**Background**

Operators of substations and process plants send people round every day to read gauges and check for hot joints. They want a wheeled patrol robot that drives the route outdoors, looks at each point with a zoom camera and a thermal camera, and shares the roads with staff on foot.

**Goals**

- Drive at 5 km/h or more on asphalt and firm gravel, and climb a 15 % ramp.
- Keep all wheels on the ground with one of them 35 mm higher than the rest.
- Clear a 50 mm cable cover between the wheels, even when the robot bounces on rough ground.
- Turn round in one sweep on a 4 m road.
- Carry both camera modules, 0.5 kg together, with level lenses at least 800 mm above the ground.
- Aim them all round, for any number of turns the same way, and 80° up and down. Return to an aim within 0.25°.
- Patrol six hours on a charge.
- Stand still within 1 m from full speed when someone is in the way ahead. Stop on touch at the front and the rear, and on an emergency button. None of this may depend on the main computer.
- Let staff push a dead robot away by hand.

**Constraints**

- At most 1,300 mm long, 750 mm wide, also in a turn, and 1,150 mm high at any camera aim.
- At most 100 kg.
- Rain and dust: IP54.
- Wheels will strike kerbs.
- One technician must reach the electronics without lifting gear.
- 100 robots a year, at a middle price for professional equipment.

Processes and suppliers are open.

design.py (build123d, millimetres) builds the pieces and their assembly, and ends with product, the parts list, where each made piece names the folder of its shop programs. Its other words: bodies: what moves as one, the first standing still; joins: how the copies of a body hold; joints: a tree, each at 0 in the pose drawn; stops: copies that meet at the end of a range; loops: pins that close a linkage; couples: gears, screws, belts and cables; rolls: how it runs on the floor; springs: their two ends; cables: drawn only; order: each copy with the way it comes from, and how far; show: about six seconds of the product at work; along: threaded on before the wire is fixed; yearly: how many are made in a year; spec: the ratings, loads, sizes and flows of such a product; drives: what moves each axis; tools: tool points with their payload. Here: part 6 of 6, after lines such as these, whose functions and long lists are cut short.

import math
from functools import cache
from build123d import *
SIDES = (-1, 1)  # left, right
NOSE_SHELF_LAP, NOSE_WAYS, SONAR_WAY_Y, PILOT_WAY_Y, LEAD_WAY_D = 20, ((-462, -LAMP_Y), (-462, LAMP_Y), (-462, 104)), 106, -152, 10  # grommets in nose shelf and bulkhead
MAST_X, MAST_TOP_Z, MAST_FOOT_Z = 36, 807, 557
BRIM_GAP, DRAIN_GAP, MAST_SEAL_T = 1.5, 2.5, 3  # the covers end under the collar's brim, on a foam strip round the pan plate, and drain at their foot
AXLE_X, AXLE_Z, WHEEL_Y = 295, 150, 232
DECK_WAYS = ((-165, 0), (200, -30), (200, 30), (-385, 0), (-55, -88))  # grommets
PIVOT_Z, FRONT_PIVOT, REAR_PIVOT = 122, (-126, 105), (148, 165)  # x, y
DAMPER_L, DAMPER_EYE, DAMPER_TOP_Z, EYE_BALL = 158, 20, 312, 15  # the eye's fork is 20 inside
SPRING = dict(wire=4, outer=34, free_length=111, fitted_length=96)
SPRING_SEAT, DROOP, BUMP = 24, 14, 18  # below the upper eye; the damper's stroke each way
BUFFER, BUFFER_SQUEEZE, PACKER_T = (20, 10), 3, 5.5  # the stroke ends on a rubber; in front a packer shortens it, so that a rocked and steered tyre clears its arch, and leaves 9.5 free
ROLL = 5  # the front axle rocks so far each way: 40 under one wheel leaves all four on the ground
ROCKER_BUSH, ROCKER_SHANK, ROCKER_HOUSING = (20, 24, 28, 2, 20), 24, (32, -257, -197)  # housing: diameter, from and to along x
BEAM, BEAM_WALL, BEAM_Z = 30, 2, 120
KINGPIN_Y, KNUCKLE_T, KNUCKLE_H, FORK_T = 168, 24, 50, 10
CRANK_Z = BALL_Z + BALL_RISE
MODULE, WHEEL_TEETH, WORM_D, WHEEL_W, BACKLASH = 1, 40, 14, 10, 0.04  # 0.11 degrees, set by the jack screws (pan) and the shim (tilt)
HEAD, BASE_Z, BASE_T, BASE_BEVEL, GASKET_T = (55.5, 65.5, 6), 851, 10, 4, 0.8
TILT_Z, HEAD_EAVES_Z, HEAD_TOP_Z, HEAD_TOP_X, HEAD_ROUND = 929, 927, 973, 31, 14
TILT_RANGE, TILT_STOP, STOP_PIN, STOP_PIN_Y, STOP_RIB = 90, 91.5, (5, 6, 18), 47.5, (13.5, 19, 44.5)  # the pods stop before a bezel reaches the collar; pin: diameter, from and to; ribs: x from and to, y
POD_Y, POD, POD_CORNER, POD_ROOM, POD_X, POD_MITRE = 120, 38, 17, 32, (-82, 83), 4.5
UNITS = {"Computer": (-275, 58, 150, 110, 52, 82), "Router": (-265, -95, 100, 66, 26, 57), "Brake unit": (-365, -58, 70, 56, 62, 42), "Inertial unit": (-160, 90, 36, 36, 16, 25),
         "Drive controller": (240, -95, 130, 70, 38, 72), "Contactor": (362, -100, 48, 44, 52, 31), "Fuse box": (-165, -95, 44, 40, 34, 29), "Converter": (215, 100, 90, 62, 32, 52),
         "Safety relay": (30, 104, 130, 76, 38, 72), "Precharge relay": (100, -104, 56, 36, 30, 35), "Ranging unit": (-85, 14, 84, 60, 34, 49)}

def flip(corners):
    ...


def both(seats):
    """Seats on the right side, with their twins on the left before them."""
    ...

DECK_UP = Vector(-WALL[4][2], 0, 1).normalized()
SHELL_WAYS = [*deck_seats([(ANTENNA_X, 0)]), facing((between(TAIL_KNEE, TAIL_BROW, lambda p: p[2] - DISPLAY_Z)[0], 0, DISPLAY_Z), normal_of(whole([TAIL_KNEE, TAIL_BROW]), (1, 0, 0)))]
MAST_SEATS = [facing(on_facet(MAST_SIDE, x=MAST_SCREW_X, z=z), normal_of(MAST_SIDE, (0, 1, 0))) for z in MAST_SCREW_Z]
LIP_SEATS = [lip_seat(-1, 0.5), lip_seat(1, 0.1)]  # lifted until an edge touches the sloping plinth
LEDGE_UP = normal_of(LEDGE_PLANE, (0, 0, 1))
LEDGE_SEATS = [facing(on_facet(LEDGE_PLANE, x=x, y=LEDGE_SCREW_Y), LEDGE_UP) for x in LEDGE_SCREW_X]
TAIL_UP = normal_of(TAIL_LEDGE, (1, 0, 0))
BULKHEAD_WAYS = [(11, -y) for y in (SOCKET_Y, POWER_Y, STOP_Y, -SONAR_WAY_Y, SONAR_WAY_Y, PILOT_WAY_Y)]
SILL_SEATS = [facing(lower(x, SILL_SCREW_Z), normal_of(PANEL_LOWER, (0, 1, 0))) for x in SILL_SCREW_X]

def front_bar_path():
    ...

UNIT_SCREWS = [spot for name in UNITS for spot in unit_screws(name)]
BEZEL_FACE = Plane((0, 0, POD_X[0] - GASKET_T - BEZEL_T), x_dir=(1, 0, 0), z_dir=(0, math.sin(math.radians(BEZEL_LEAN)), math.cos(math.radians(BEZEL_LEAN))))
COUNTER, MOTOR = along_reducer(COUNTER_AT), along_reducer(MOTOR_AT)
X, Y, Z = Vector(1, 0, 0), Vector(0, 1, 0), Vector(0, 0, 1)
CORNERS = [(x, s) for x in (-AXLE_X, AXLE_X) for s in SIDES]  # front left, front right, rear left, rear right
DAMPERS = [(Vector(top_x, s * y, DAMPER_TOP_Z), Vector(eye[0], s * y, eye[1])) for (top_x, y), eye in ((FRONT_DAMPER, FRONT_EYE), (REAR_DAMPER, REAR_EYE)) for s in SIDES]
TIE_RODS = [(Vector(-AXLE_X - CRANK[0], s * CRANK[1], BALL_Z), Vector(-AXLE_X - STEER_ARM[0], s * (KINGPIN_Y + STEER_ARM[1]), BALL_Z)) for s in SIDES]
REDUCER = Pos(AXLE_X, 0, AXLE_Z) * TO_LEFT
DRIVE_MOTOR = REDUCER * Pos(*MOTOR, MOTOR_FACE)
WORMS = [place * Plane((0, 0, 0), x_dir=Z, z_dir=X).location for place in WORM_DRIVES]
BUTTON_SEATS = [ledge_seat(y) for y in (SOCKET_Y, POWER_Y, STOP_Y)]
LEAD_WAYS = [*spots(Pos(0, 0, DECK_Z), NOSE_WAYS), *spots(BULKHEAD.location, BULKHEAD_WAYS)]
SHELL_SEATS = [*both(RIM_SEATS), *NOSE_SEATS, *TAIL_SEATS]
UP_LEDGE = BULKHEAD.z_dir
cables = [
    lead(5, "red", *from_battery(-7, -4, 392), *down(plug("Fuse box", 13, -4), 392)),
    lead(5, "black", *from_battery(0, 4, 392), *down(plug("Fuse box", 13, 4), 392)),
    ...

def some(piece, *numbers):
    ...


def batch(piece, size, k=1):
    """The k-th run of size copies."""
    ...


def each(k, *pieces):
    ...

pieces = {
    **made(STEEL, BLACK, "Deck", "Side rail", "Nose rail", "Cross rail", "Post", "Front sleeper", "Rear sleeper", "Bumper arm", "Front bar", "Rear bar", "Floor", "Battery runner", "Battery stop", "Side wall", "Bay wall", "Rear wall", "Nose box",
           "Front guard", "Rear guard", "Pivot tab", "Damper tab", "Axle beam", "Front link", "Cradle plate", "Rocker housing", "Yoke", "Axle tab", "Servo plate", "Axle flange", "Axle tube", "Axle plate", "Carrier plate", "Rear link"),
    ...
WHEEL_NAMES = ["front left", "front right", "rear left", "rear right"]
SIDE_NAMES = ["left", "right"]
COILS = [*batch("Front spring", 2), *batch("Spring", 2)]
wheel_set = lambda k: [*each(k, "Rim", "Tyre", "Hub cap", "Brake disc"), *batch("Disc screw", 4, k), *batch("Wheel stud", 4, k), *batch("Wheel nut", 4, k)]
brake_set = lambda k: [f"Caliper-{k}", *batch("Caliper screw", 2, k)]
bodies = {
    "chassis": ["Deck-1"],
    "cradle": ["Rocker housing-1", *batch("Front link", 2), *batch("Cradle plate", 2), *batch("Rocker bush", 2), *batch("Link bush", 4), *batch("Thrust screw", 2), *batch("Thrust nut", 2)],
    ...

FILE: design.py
def swing(pivot_x, top, eye, stroke):
    """How far an axle turns up from its place while its dampers shorten by stroke."""
    pivot = Vector(pivot_x, top.Y, PIVOT_Z)
    a, b = (top - pivot).length, (eye - pivot).length
    angle = lambda length: math.degrees(math.acos((a * a + b * b - length * length) / (2 * a * b)))
    return round(angle(DAMPER_L) - angle(DAMPER_L - stroke), 2)


def hinge(name, on, moves, place, axis, travel=None, **more):
    return {"name": name, "type": "hinge", "on": on, "moves": moves, "at": list(place), "axis": list(axis), **({"range": travel} if travel else {}), **more}


BUMPS = (BUMP - PACKER_T, BUMP - PACKER_T, BUMP, BUMP)
FRONT_SWING, REAR_SWING = ([swing(x, *DAMPERS[k], stroke) for stroke in (-DROOP, BUMPS[k])] for k, x in ((0, FRONT_PIVOT[0]), (2, REAR_PIVOT[0])))
STEERING_RANGE = 24  # at the crank: 30.3 degrees at the inner wheel, 25.5 at the outer
joints = [
    hinge("front suspension", "chassis", "cradle", (FRONT_PIVOT[0], 0, PIVOT_Z), Y, FRONT_SWING),
    hinge("front roll", "cradle", "front axle", (sum(ROCKER_HOUSING[1:]) / 2, 0, BEAM_Z), X, [-ROLL, ROLL]),
    hinge("rear suspension", "chassis", "rear axle", (REAR_PIVOT[0], 0, PIVOT_Z), -Y, REAR_SWING),
    hinge("steering", "front axle", "crank", (-AXLE_X, 0, CRANK_Z), Z, [-STEERING_RANGE, STEERING_RANGE]),
    hinge("drive rotor", "rear axle", "drive rotor", DRIVE_MOTOR.position, -Y),
    hinge("countershaft", "rear axle", "countershaft", (REDUCER * Pos(*COUNTER)).position, -Y),
    hinge("differential", "rear axle", "differential", REDUCER.position, -Y),
    hinge("pan", "chassis", "head", (MAST_X, 0, BASE_Z), Z),
    hinge("tilt", "head", "pods", (MAST_X, 0, TILT_Z), Y, [-TILT_RANGE, TILT_RANGE]),  # the stop pin meets its ribs 1.5 degrees further on
    hinge("pan worm", "chassis", "pan worm", WORMS[0].position, X),
    hinge("tilt worm", "head", "tilt worm", WORMS[1].position, X),
]
loops, springs = [], []
for k, (side, s, (inner_ball, outer_ball)) in enumerate(zip(SIDE_NAMES, SIDES, TIE_RODS), 1):
    bodies[f"{side} knuckle"] = [*each(k, "Knuckle", "Spindle", "Knuckle spacer", "Hub spacer", "Nut spacer", "Hub nut"), *batch("Hub bearing inner", 2, k), *batch("Kingpin", 2, k), *batch("Kingpin set screw", 2, k), *brake_set(k), f"Ball stud-{2 * k}"]
    bodies[f"{side} tie rod"] = [f"Tie rod-{k}", *batch("Ball socket", 2, k), *batch("Jam nut", 2, k)]
    bodies[f"front {side} wheel"] = [f"Front hub-{k}", *batch("Hub bearing outer", 2, k), *wheel_set(k)]
    bodies[f"rear {side} wheel"] = [*each(k, "Half shaft", "Side gear", "Axle bearing inner", "Seal sleeve", "Key", "Rear hub", "Hub washer"), f"Hub nut-{k + 2}", *wheel_set(k + 2)]
    bodies[("pan worm", "tilt worm")[k - 1]] = each(k, "Stepper rotor", "Worm", "Worm set screw", "Worm bearing inner", "Worm nut")
    joints += [hinge(f"{side} kingpin", "front axle", f"{side} knuckle", (-AXLE_X, s * KINGPIN_Y, AXLE_Z), Z),
               hinge(f"{side} tie rod", "crank", f"{side} tie rod", inner_ball, Z),  # a ball joint that only ever swings about z
               hinge(f"front {side} wheel", f"{side} knuckle", f"front {side} wheel", (-AXLE_X, s * WHEEL_Y, AXLE_Z), -Y),
               hinge(f"rear {side} wheel", "rear axle", f"rear {side} wheel", (AXLE_X, s * WHEEL_Y, AXLE_Z), -Y)]
    loops.append({"between": [f"{side} tie rod", f"{side} knuckle"], "type": "ball", "at": list(outer_ball), "axis": list(Z)})
for k, (corner, (top, eye)) in enumerate(zip(WHEEL_NAMES, DAMPERS), 1):
    rod, body, down = f"{corner} damper rod", f"{corner} damper", (eye - top).normalized()
    rocks = {"type": "ball"} if k < 3 else {}  # the front dampers lean as their axle rocks
    bodies[rod], bodies[body] = each(k, "Damper rod", "Bump rubber", *["Packer"] * (k < 3)), [f"Damper body-{k}"]
    joints += [hinge(f"{corner} damper eye", "chassis", rod, top, down if rocks else Y, **rocks),
               {"name": f"{corner} damper", "type": "slide", "on": rod, "moves": body, "at": list(eye), "axis": list(down), "range": [-BUMPS[k - 1], DROOP]}]
    loops.append({"between": [body, corner.split()[0] + " axle"], "at": list(eye), "axis": list(Y), **rocks})
    springs.append({"copy": COILS[k - 1], "from": [rod, list(top + down * SPRING_SEAT)], "to": [body, list(top + down * (SPRING_SEAT + SPRING["fitted_length"]))]})

stops = [{"joint": joint, "at": end, "between": each(k, piece, "Damper body")} for joint, k, ends in (("front suspension", 1, FRONT_SWING), ("rear suspension", 3, REAR_SWING)) for end, piece in zip(ends, ("Damper rod", "Bump rubber"))]
stops += [{"joint": "front roll", "at": -s * ROLL, "between": each(k, "Axle tab", "Front link")} for k, s in enumerate(SIDES, 1)]
couples = [
    *[{"follows": f"rear {side} wheel", "drive": "differential", "ratio": 1, "between": [f"Side gear-{k}", "Differential-1"], "unit": True} for k, side in enumerate(SIDE_NAMES, 1)],
    {"follows": "countershaft", "drive": "differential", "ratio": -6, "between": each(1, "Countershaft", "Differential"), "unit": True},
    {"follows": "drive rotor", "drive": "countershaft", "ratio": -5, "between": each(1, "Reducer pinion", "Countershaft"), "unit": True},
    {"follows": "pan worm", "drive": "pan", "ratio": -WHEEL_TEETH, "between": each(1, "Worm", "Worm wheel")},
    {"follows": "tilt worm", "drive": "tilt", "ratio": WHEEL_TEETH, "between": each(2, "Worm", "Worm wheel")},
]
drives = [  # 1.27 N m x 30 x 0.9; 0.45 N m x 50 x 0.9; 0.125 N m running and 0.18 holding x 40 x 0.4. The worms lock themselves
    {"joint": "differential", "by": each(1, "Drive motor", "Drive rotor"), "rated": 34, "peak": 85, "speed": 600, "brake": True},
    {"joint": "steering", "by": each(1, "Steering servo", "Servo output"), "rated": 20, "peak": 40, "speed": 60},
    {"joint": "pan", "by": each(1, "Stepper", "Stepper rotor"), "rated": 2, "peak": 2.8, "speed": 30},
    {"joint": "tilt", "by": each(2, "Stepper", "Stepper rotor"), "rated": 2, "peak": 2.8, "speed": 15},
]

# Joins. Steel is MIG welded and its long seams are stitched; aluminium is TIG welded, with the seams and corners of shell and belt closed, and those that show ground flush.
# Screws and nuts without a nylon insert are set in threadlocker; it also seals those that pass a wall of the head or the pods.
# Bearings' inner rings (j5, k5) and the axle bearings' outer rings (K7) are transition fits held by shoulders: drawn at size and called pressed
joins = []


def join(how, host, *guests):
    joins.extend([guest, host, how] for guest in guests)


join("weld", "Deck-1", *batch("Side rail", 2), *batch("Nose rail", 2), *batch("Cross rail", 3), *batch("Damper tab", 8))
join("weld", "Cross rail-1", *batch("Nose rail", 2))
join("weld", "Front sleeper-1", *some("Post", 3, 4), *batch("Pivot tab", 4), "Floor-1")
join("weld", "Rear sleeper-1", *some("Post", 5, 6), *batch("Pivot tab", 4, 2), "Floor-1")
join("weld", "Floor-1", *batch("Battery runner", 2))
join("weld", "Battery stop-1", *batch("Battery runner", 2))
join("press", "Front bar-1", *batch("Tube plug", 2))
join("press", "Rear bar-1", *batch("Tube plug", 2, 2))
join("weld", "Front bar-1", *some("Bumper arm", 1, 2))
join("weld", "Rear bar-1", *some("Bumper arm", 3, 4))
join("weld", "Bay wall-1", *some("Post", 3, 4), "Nose box-1")
join("weld", "Bay wall-2", *some("Post", 5, 6))
join("weld", "Rear wall-1", *some("Post", 7, 8))
join("glue", "Front bar-1", "Front safety edge-1")  # its rail is bonded with acrylic tape
join("glue", "Rear bar-1", "Rear safety edge-1")
join("snap", "Deck-1", *batch("Grommet", len(DECK_WAYS)))
join("snap", "Top plate-1", "Mast grommet-1")
join("snap", "Column-1", "Column grommet-1")
join("press", "Deck-1", *batch("Foot nut", 4))
join("press", "Floor-1", *some("Clinch nut", *range(17, 23)))
join("press", "Rear wall-1", *some("Clinch nut", 23, 24))
join("weld", "Axle beam-1", "Servo plate-1", "Rocker pin-1", *batch("Yoke", 2), *batch("Axle tab", 2), *batch("Rub plate", 2))
join("weld", "Rocker housing-1", *batch("Cradle plate", 2))
join("press", "Rocker housing-1", *batch("Rocker bush", 2))
join("press", "Reducer case-1", *batch("Flange dowel", 2))
join("press", "Drive rotor-1", "Reducer pinion-1")
join("weld", "Mast foot-1", "Column-1")
join("weld", "Column-1", "Column flange-1")
join("glue", "Column-1", *batch("Pin clip", 2))
join("glue", "Pan plate-1", "Mast seal-1")
join("glue", "Plinth-1", "Kerb-1")
join("glue", "Shell nose-1", *batch("Cheek filter", 2))
join("weld", "Belt nose-1", "Nose shelf-1")
join("weld", "Belt tail-1", "Bulkhead-1")
join("snap", "Nose shelf-1", *batch("Lead grommet", len(NOSE_WAYS)))
join("snap", "Bulkhead-1", *batch("Lead grommet", len(LEAD_WAYS))[len(NOSE_WAYS):])
join("glue", "Belt nose-1", *some("Rim pad", 9, 10))
join("glue", "Belt tail-1", *some("Rim pad", 11, 12))
join("weld", "Plinth-1", *each(1, "Shell nose", "Shell tail"), *batch("Plinth lip", 2))
join("weld", "Mast front-1", *batch("Mast strip", 2))
join("press", "Mast front-1", *batch("Mast stud", 2))
join("weld", "Shell nose-1", *batch("Cheek fillet", 2), *batch("Cheek sill", 2))
join("glue", "Housing seal-1", "Shell nose-1", "Sensor housing-1")
join("glue", "Display seal-1", "Shell tail-1", "Display housing-1")
join("snap", "Shell nose-1", "Shell grommet-1")
join("snap", "Shell tail-1", "Shell grommet-2")
join("glue", "Rim seal-1", *each(1, "Belt left", "Belt right", "Belt nose", "Belt tail"))
join("press", "Front guard-1", *batch("Ranger stud", 4))
join("press", "Belt nose-1", *some("Clinch nut", 9, 10))
join("press", "Belt tail-1", *some("Clinch nut", 11, 12), *batch("Louvre stud", 4))
join("press", "Sensor housing-1", *batch("Insert", 4))  # knurled inserts, melted into both housings
join("press", "Display housing-1", *batch("Insert", 4, 2))
join("glue", "Sensor housing-1", "Depth camera-1")  # bedded in sealant
join("glue", "Display housing-1", "Display-1")
join("press", "Pan housing-1", *some("Head bearing outer", 1, 2), "Head seal-1")
join("press", "Head housing-1", *some("Head bearing outer", 3, 4), *some("Head seal", 2, 3))
join("press", "Pan shaft-1", *some("Head bearing inner", 1, 2), "Rotor sleeve-1")
join("press", "Rotor plug-1", "Rotor sleeve-1", "Slip ring rotor-1")  # the lugs drive the rotor, and the rubber lets it find its own centre
join("press", "Tilt shaft-1", *some("Head bearing inner", 3, 4), *batch("Shaft grommet", 2), "Stop pin-1")
for k, side in enumerate(SIDE_NAMES, 1):
    join("weld", f"Nose rail-{k}", f"Post-{k}")
    join("crimp", f"Post-{k}", *batch("Rivet nut", 2, k))
    join("weld", f"Side rail-{k}", *some("Post", k + 2, k + 4, k + 6), *batch("Cross rail", 3), f"Side wall-{k}")
    join("weld", f"Post-{k}", f"Bumper arm-{k}")
    join("weld", f"Post-{k + 6}", f"Bumper arm-{k + 2}", f"Side wall-{k}")
    join("weld", f"Axle tube-{k}", *each(k, "Axle flange", "Axle plate", "Carrier plate"))
    join("weld", f"Rear link-{k}", *each(k, "Axle plate", "Carrier plate"))
    join("weld", f"Front link-{k}", *batch("Cradle plate", 2))
    join("press", f"Front link-{k}", *batch("Link bush", 2, k))
    join("press", f"Rear link-{k}", *batch("Link bush", 2, k + 2))
    join("press", f"Yoke-{k}", *batch("Kingpin bush", 2, k))
    join("press", f"Knuckle-{k}", f"Spindle-{k}")
    join("snap", f"Pin clip-{k}", f"Prop pin-{k}")
    join("press", f"Front hub-{k}", *batch("Hub bearing outer", 2, k))
    join("press", f"Bearing cup-{k}", *each(k, "Axle bearing outer", "Axle seal"))
    join("press", f"Half shaft-{k}", f"Axle bearing inner-{k}")
    join("weld", f"Belt {side}-1", "Belt nose-1", "Belt tail-1", f"Shelf-{k}", f"Pocket wall-{k}")
    join("weld", f"Shelf-{k}", f"Pocket wall-{k}")
    join("press", f"Belt {side}-1", *batch("Clinch nut", 4, k))
    join("glue", f"Belt {side}-1", *batch("Rim pad", 4, k))
    join("press", f"Side panel {side}-1", *batch("Clinch nut", 2, k + 6))
    join("glue", f"Side panel {side}-1", f"Trim {side}-1")  # acrylic transfer tape
    join("weld", f"Shell front {side}-1", "Shell nose-1", f"Shell rear {side}-1")
    join("weld", f"Shell rear {side}-1", "Shell tail-1", "Shell nose-1", "Plinth-1")
    join("glue", f"Shell front {side}-1", f"Front filter-{k}")
    join("glue", f"Shell rear {side}-1", f"Rear filter-{k}")
    join("glue", f"Worm wheel-{k}", f"Home magnet-{k}")
    join("press", ("Zoom camera-1", "Thermal camera-1")[k - 1], f"Camera plug-{k}")
    join("glue", f"Bezel-{k}", ("Glass window-1", "Germanium window-1")[k - 1])


# Order of assembly
def put(copies, way=None, travel=60, **more):
    return {"put": [copies] if isinstance(copies, str) else list(copies), **({"from": list(way), "travel": travel} if way else {}), **more}


def built(name, steps, way=None, travel=60, **more):
    """A group that is put together aside, and then fitted."""
    return [{"group": name, "steps": steps}, put("@" + name, way, travel, **more)]


def singly(copies, ways, travel=30):
    return [put(copy, way, travel) for copy, way in zip(copies, ways)]


def hub_steps(hub, k, out):
    bearings = [put(each(2 * k - 1, "Hub bearing outer", "Hub bearing inner"), -out), put(f"Hub spacer-{k}", out), put(each(2 * k, "Hub bearing outer", "Hub bearing inner"), out)]
    return [put(hub), *(bearings if k < 3 else []), put(batch("Wheel stud", 4, k), -out), put(f"Brake disc-{k}", -out), put(batch("Disc screw", 4, k), -out)]


def worm_steps(k):
    return [*built(f"stepper {k}", [put(each(k, "Stepper", "Stepper rotor")), put(f"Worm-{k}", X), put(f"Worm set screw-{k}", (Y, Z)[k - 1], 20)], -X, 80), put(batch("Stepper screw", 4, k), X, 70),
            put(each(k, "Worm bearing outer", "Worm bearing inner"), X, 30), put(f"Bearing keeper-{k}", X, 30), put(batch("Keeper screw", 2, k), X, 30),
            put(f"Worm nut-{k}", X, 30), put(f"Home sensor-{k}", X, 30), put(f"Home sensor nut-{k}", X, 30)]


board_steps = lambda board, k, way: [put(batch("Board pillar", 4, k), way), put(board, way), put(batch("Board screw", 4, k), way)]
inward = lambda seats: [-seat.z_dir for seat in seats]
outward = lambda seats: [seat.z_dir for seat in seats]
damper = lambda k: [*each(k, "Damper body", "Damper rod", "Bump rubber", *["Packer"] * (k < 3)), COILS[k - 1], *batch("Eye ball", 2, k)]
shims = lambda eye, way: put(batch("Eye shim", 2, eye), way)
bearing = lambda k: each(k, "Head bearing outer", "Head bearing inner")
OUTWARD = [(k, side, Y * s) for k, (side, s) in enumerate(zip(SIDE_NAMES, SIDES), 1)]

chassis_steps = [
    put("Deck-1"), put(batch("Foot nut", 4), -Z, 20), put(batch("Damper tab", 8), -Z), put(batch("Side rail", 2), -Z), put(batch("Cross rail", 3), -Z), put(batch("Nose rail", 2), -Z), put(batch("Post", 8), -Z, 200),
    put(each(1, "Front sleeper", "Rear sleeper"), -Z), put(batch("Pivot tab", 8), -Z), put(batch("Bumper arm", 4), -Z), put(each(1, "Front bar", "Rear bar"), -Z),
    *built("floor", [put("Floor-1"), put(batch("Battery runner", 2), Z), put("Battery stop-1", Z)], -Z, 60),
    put("Side wall-1", -Y, 100), put("Side wall-2", Y, 100), put("Bay wall-1", -X, 100), put("Bay wall-2", X, 100), put("Rear wall-1", X, 100), put("Nose box-1", -X, 100),
    *singly(batch("Clinch nut", 8, 3), [*inward(both(SILL_SEATS)), Z, Z, -X, -X], 8), put(batch("Rivet nut", 4), X, 20),
    put(batch("Grommet", len(DECK_WAYS)), Z), put("Front safety edge-1", -X), put("Rear safety edge-1", X),
    *singly(batch("Tube plug", 4), [-front_bar_path()[1].z_dir, flip([tuple(-front_bar_path()[1].z_dir)])[0], -Y, Y], 20)]
cradle_steps = [put("Rocker housing-1"), put("Cradle plate-1", -X), put("Cradle plate-2", X), put("Front link-1", -Y), put("Front link-2", Y), *singly(batch("Rocker bush", 2), [-X, X]), *singly(batch("Link bush", 4), [-Y, Y, -Y, Y]),
                *[step for k, side, _ in OUTWARD for step in built(f"{side} thrust screw", [put(f"Thrust screw-{k}"), put(f"Thrust nut-{k}", X, 40)], -X, 40)]]
front_steps = [put("Axle beam-1"), put("Rocker pin-1", X), put(batch("Rub plate", 2), X), put(batch("Axle tab", 2), Z), put("Servo plate-1", Z)]
rear_steps = [put([*each(1, "Reducer case", "Reducer pinion", "Countershaft", "Differential"), *batch("Side gear", 2)]), put(each(1, "Drive motor", "Drive rotor", "Parking brake"), -Y), put(batch("Motor screw", 4), -Y, 120),
              *singly(batch("Flange dowel", 2), [-Y, Y])]
front_steps += [put(f"Yoke-{k}", out) for k, _, out in OUTWARD]
for k, side, out in OUTWARD:
    front_steps += [
        put(f"Kingpin bush-{2 * k - 1}", path=[list(Z * 14), list(out * 50)]), put(f"Kingpin bush-{2 * k}", path=[list(Z * -14), list(out * 50)]),
        put(damper(k), Z, 80), shims(2 * k, -X), put(f"Yoke screw-{k}", -out, 45),
        *built(f"{side} knuckle", [put(f"Knuckle-{k}"), put(f"Spindle-{k}", -out, 130)], out, 80), *singly(batch("Kingpin", 2, k), [-Z, Z], 40), put(batch("Kingpin set screw", 2, k), out),
        put(f"Knuckle spacer-{k}", out, 100), *built(f"front {side} hub", hub_steps(f"Front hub-{k}", k, out), out, 80), put(f"Nut spacer-{k}", out), put(f"Hub nut-{k}", out),
        put(f"Caliper-{k}", X), put(batch("Caliper screw", 2, k), out)]
    rear_steps += [
        *built(f"{side} axle tube", [put(f"Axle tube-{k}"), put(f"Axle flange-{k}", -out), put(f"Axle plate-{k}", out), put(f"Rear link-{k}", -X), put(f"Carrier plate-{k}", out),
                                     put(f"Link bush-{2 * k + 3}", -Y, 30), put(f"Link bush-{2 * k + 4}", Y, 30)], out, 40), put(batch("Flange screw", 4, k), out, 160),
        put(damper(k + 2), Z, 80), shims(2 * k + 4, X), put(f"Damper screw-{k + 4}", out), put(f"Damper nut-{k + 4}", -out, 30),
        *built(f"{side} half shaft", [put(f"Half shaft-{k}"), put(each(k, "Axle bearing outer", "Axle bearing inner"), out, 100), put(f"Bearing cup-{k}", out, 100), put(f"Axle seal-{k}", out, 100), put(f"Seal sleeve-{k}", out, 100), put(f"Key-{k}", X)], out, 200),
        put(batch("Cup screw", 4, k), out), *built(f"rear {side} hub", hub_steps(f"Rear hub-{k}", k + 2, out), out, 80), put(f"Hub washer-{k}", out), put(f"Hub nut-{k + 2}", out),
        put(f"Caliper-{k + 2}", X), put(batch("Caliper screw", 2, k + 2), out)]
front_steps += [put(each(1, "Steering servo", "Servo output"), Z), put(batch("Servo screw", 4), -Z), put(batch("Crank dowel", 2), Z)]
for k, side, out in OUTWARD:
    way = (TIE_RODS[k - 1][1] - TIE_RODS[k - 1][0]).normalized()
    front_steps += [*built(f"{side} tie rod", [put(f"Tie rod-{k}"), put(f"Jam nut-{2 * k - 1}", -way), put(f"Jam nut-{2 * k}", way), put(each(2 * k - 1, "Ball socket", "Ball stud"), -way), put(each(2 * k, "Ball socket", "Ball stud"), way)], Z, 60)]
front_steps += [put("Crank-1", Z), put(batch("Crank screw", 4), Z), put(batch("Ball nut", 2), Z), *built("cradle", cradle_steps, X, 100), put("Rocker washer-1", X, 30), put("Rocker nut-1", X, 30)]
hanging = lambda first: [step for k, _, out in OUTWARD for step in (put(f"Pivot screw-{k + first}", out), put(f"Pivot nut-{k + first}", -out, 25), shims(2 * (k + first) - 1, -X if first else X),
                                                                   put(f"Damper nut-{k + first}", -X if first else X, 30), put(f"Damper screw-{k + first}", out))]

belt_steps = [
    put("Belt nose-1"), put("Nose shelf-1", X), *[step for k, side, out in OUTWARD for step in built(f"{side} belt", [put(f"Belt {side}-1"), put(f"Shelf-{k}", -out), put(f"Pocket wall-{k}", -out)], X + out)],
    *built("belt tail", [put("Belt tail-1"), put("Bulkhead-1", -TAIL_UP)], X),
    *singly(batch("Lead grommet", len(LEAD_WAYS)), [*[Z] * len(NOSE_WAYS), *[UP_LEDGE] * len(BULKHEAD_WAYS)], 8),
    *singly(batch("Clinch nut", 12), inward(SHELL_SEATS), 10), put("Rim seal-1", Z), *singly(batch("Rim pad", 12), outward(SHELL_SEATS), 10), put(batch("Louvre stud", 4), X), put("Louvre-1", -X), put(batch("Louvre nut", 4), path=[list(X * -35), list(Z * -120)]),
    put(each(1, "Lamp left", "Lamp right"), -X), put(batch("Lamp nut", 2), X, 15), put(batch("Sonar", 2), -X, 25), put(batch("Sonar ring", 2), X), put(batch("Sonar screw", 4), X),
    put(each(1, "Charge socket", "Power button", "Stop button"), BUTTON_SEATS[0].z_dir), put(batch("Button nut", 3), -BUTTON_SEATS[0].z_dir, 22)]
shell_steps = [
    put("Shell nose-1"), put("Shell front left-1", -Y), put("Shell front right-1", Y), put("Shell rear left-1", -Y), put("Shell rear right-1", Y), put("Shell tail-1", (1, 0, 1)), put("Plinth-1", Z),
    put(batch("Cheek fillet", 2), (-1, 0, 1)), put(batch("Cheek sill", 2), -X), put(batch("Plinth lip", 2), Z), put("Kerb-1", Z), put(batch("Cheek filter", 2), X, 20), *singly(batch("Shell grommet", 2), outward(SHELL_WAYS)),
    *[put(each(k, "Front filter", "Rear filter"), -out, 30) for k, _, out in OUTWARD],
    *built("sensor housing", [put("Sensor housing-1"), put(batch("Insert", 4), -DECK_UP, 20), put("Depth camera-1", path=[list(X * 12), list(Z * -80)]), put("Antenna-1", Z), put("Antenna nut-1", -Z)], path=[list(Z * 2), list(X * -220)]),
    *built("display housing", [put("Display housing-1"), put(batch("Insert", 4, 2), -DECK_UP, 20), put("Display-1", path=[list(X * -10), list(Vector(-60, 0, -60))])], (1, 0, 1), 100), put(batch("Housing screw", 8), -DECK_UP),
    put(each(1, "Housing seal", "Display seal"), in_place="poured")]
housing_steps = [
    put("Head housing-1"), *built("tilt wheel", [put("Worm wheel-2"), put("Home magnet-2", X)], -Z, 100), put("Tilt shaft-1", Y, 180),
    put("Stop pin-1", -Z, 80),  # with the shaft's ends on vee blocks, so that nothing is pressed through the bearings
    put(bearing(3), -Y), put(bearing(4), Y), put("Wheel set screw-2", -Z, 80), put("Head seal-2", -Y), put("Head seal-3", Y)]
pod_steps = []  # each camera is plugged in ahead of its pod, on the lead's loop, and then slid in
for k, side, out in OUTWARD:
    pod_steps += [put(f"O-ring-{k}", out), put(f"Shaft grommet-{k}", out, 20), *built(f"{side} pod", [
        put(f"Pod {side}-1"), put(f"Face ring-{k}", -out), put(f"Tilt hub-{k}", -out), put(batch("Hub screw", 4, k), -out)], out, 50), put(f"Hub set screw-{k}", -Z),
        *built(f"{side} camera", [put(f"Camera tray-{k}"), put(("Zoom camera-1", "Thermal camera-1")[k - 1], Z), put(batch("Camera screw", 2, k), -Z), put(f"Camera plug-{k}", X, 20)], -X, 180), put(batch("Tray jack", 2, k), -Z),
        put(f"Pod gasket-{2 * k - 1}", -X), put(f"Pod gasket-{2 * k}", X), *built(f"{side} bezel", [put(f"Bezel-{k}"), put(("Glass window-1", "Germanium window-1")[k - 1], X)], -X, 40),
        put(batch("Tie bolt", 4, k), X, 190), put(f"Pod cap-{k}", X), put(batch("Sleeve nut", 4, k), X)]
head_steps = [
    put("Head base-1"), put("Pan shaft-1", -Z), put(batch("Pan shaft screw", 4), Z), put("Worm shim-1", Z), put("Worm bracket-2", Z), put(batch("Tilt bracket screw", 2), Z), *worm_steps(2), *board_steps("Stepper board-2", 3, Z),
    put("Rotor sleeve-1", -Z), put("Rotor plug-1", -Z), put("Head gasket-1", Z, 100), *built("head housing", housing_steps, Z, 120), put(batch("Head screw", 4), -Z), *pod_steps]
pan_steps = [
    put("Pan plate-1"), put("Mast seal-1", -Z), put("Pan housing-1", Z), put(batch("Pan housing screw", 4), Z), put(bearing(1), -Z), put("Pan spacer-1", Z), put(bearing(2), Z), put("Head seal-1", Z),
    put(batch("Collar half", 2), Z), put("Blue ring-1", Z), put(batch("Collar screw", 4), Z),
    *built("head", head_steps, Z, 110), *built("pan wheel", [put("Worm wheel-1"), put("Home magnet-1", X)], -Z, 60), put("Pan nut-1", -Z), put("Wheel set screw-1", -Y, 80),
    *built("pan drive", [put("Worm bracket-1"), *worm_steps(1)], -Y, 90), put("Jack block-1", -Z), put(batch("Jack block screw", 2), -Z), put(batch("Jack screw", 2), -Y),
    put(batch("Pan bracket washer", 2), -Z), put(batch("Pan bracket screw", 2), -Z), *board_steps("Stepper board-1", 2, -Z), put(batch("Pillar", 4), -Z),
    put(each(1, "Slip ring", "Slip ring rotor"), -Z, 30),  # plugged on by itself, and every way is rung through before the plate hides it
    *built("top plate", [put("Top plate-1"), put("Mast grommet-1", Z)], -Z, 60), put(batch("Pillar screw", 4), -Z, 30), put(batch("Slip ring screw", 3), -Z)]

order = [
    *chassis_steps,
    *built("rear axle", rear_steps, -Z, 260), *hanging(2), *built("front axle", front_steps, -Z, 260), *hanging(0),
    *built("front guard", [put("Front guard-1"), put(batch("Ranger stud", 4), -X), put(batch("Ranger", 2), X), put(batch("Ranger nut", 4), X)], -Z, 260),
    *[put(batch("Front guard screw", 2, k), path=[list(X * 60), list(out * 260)]) for k, _, out in OUTWARD],
    put("Rear guard-1", -Z, 180), put(some("Guard screw", 1, 2), X), put(some("Guard screw", 3, 4), -Z),
    put("Battery-1", -Y, 360), put(batch("Battery screw", 4), -Z),
    put(each(1, *UNITS), Z, 80), put(batch("Unit screw", len(UNIT_SCREWS)), Z, 80), put(each(1, "Filter frame", "Filter mat"), Z), put("Fan-1", Z), put("Fan guard-1", Z), put(batch("Fan screw", 4), Z), *board_steps("Vehicle board-1", 1, Z),
    *built("column", [put("Mast foot-1"), put("Column-1", Z), put("Column flange-1", Z), put("Column grommet-1", Y), put(batch("Pin clip", 2), -Y)], Z, 80), put(batch("Foot screw", 4), Z),
    *built("belt", belt_steps, Z, 560), put(batch("Shelf screw", 6), Z),
    *[step for k, side, out in OUTWARD for step in built(f"{side} side panel", [put(f"Side panel {side}-1"), put(batch("Clinch nut", 2, k + 6), -LEDGE_UP if k > 1 else flip([tuple(-LEDGE_UP)])[0], 8), put(f"Trim {side}-1", out)], out - Z * 0.7, 100)],
    *singly(batch("Panel screw", 8), outward([*both(LEDGE_SEATS), *both(SILL_SEATS)])),
    *built("shell", shell_steps, Z, 440), *singly(batch("Shell screw", 12), outward(SHELL_SEATS)),
    *built("pan and tilt unit", pan_steps, Z, 90), put(batch("Column screw", 4), -Z, 30), put(batch("Prop pin", 2), -Y),
    *built("mast front", [put("Mast front-1"), put(batch("Mast strip", 2), X), put(batch("Mast stud", 2), LIP_SEATS[0].z_dir)], path=[list(LIP_SEATS[0].z_dir * 12), list(X * -150)]),
    put(batch("Mast nut", 2), path=[list(LIP_SEATS[0].z_dir * -15), list(Z * 50), list(X * 200)]), put("Mast rear-1", path=[[52, 0, BRIM_GAP - 0.2], [70, 0, 10]]), *singly(batch("Mast screw", 8), outward(both(MAST_SEATS))),
    *[step for k, (_, s) in enumerate(CORNERS, 1) for step in (put(each(k, "Rim", "Tyre", "Hub cap"), Y * s, 110), put(batch("Wheel nut", 4, k), Y * s))],
]

product = {
    "name": "Patrol robot", "yearly": 100, "pieces": pieces, "bodies": bodies, "joins": joins, "joints": joints, "loops": loops, "stops": stops, "couples": couples, "springs": springs, "drives": drives,
    "rolls": {"along": [-1, 0, 0], "wheels": [[f"{corner} wheel", f"Tyre-{k}"] for k, corner in enumerate(WHEEL_NAMES, 1)], "driven_by": "rear left wheel"},
    "tools": [{"on": "Bezel-1", "at": [MAST_X + BEZEL_FACE.origin.Z, -POD_Y, TILT_Z], "payload_kg": 0}],
    "cables": cables, "order": order,
    "show": [{"move": {"differential": 200}, "seconds": 1.5}, {"move": {"steering": 22, "pan": 70, "tilt": 35}, "seconds": 1.3}, {"move": {"steering": -22, "pan": -120, "tilt": -60}, "seconds": 1.8},
             {"move": {"steering": 0, "pan": 0, "tilt": 0, "differential": 360}, "seconds": 1.6}],
    # Deck, shelves, pocket walls and bulkhead close the electronics bay from below, the shell stands on a seal, a bead of sealant runs round each housing,
    # every vent and the fan's outlet have a filter, and mast, head and pods are sealed
    "spec": {"size": [1138, 650, 973], "grams": 85000, "volts": 48, "watts": 620, "ip": 54, "run_hours": 6},
}
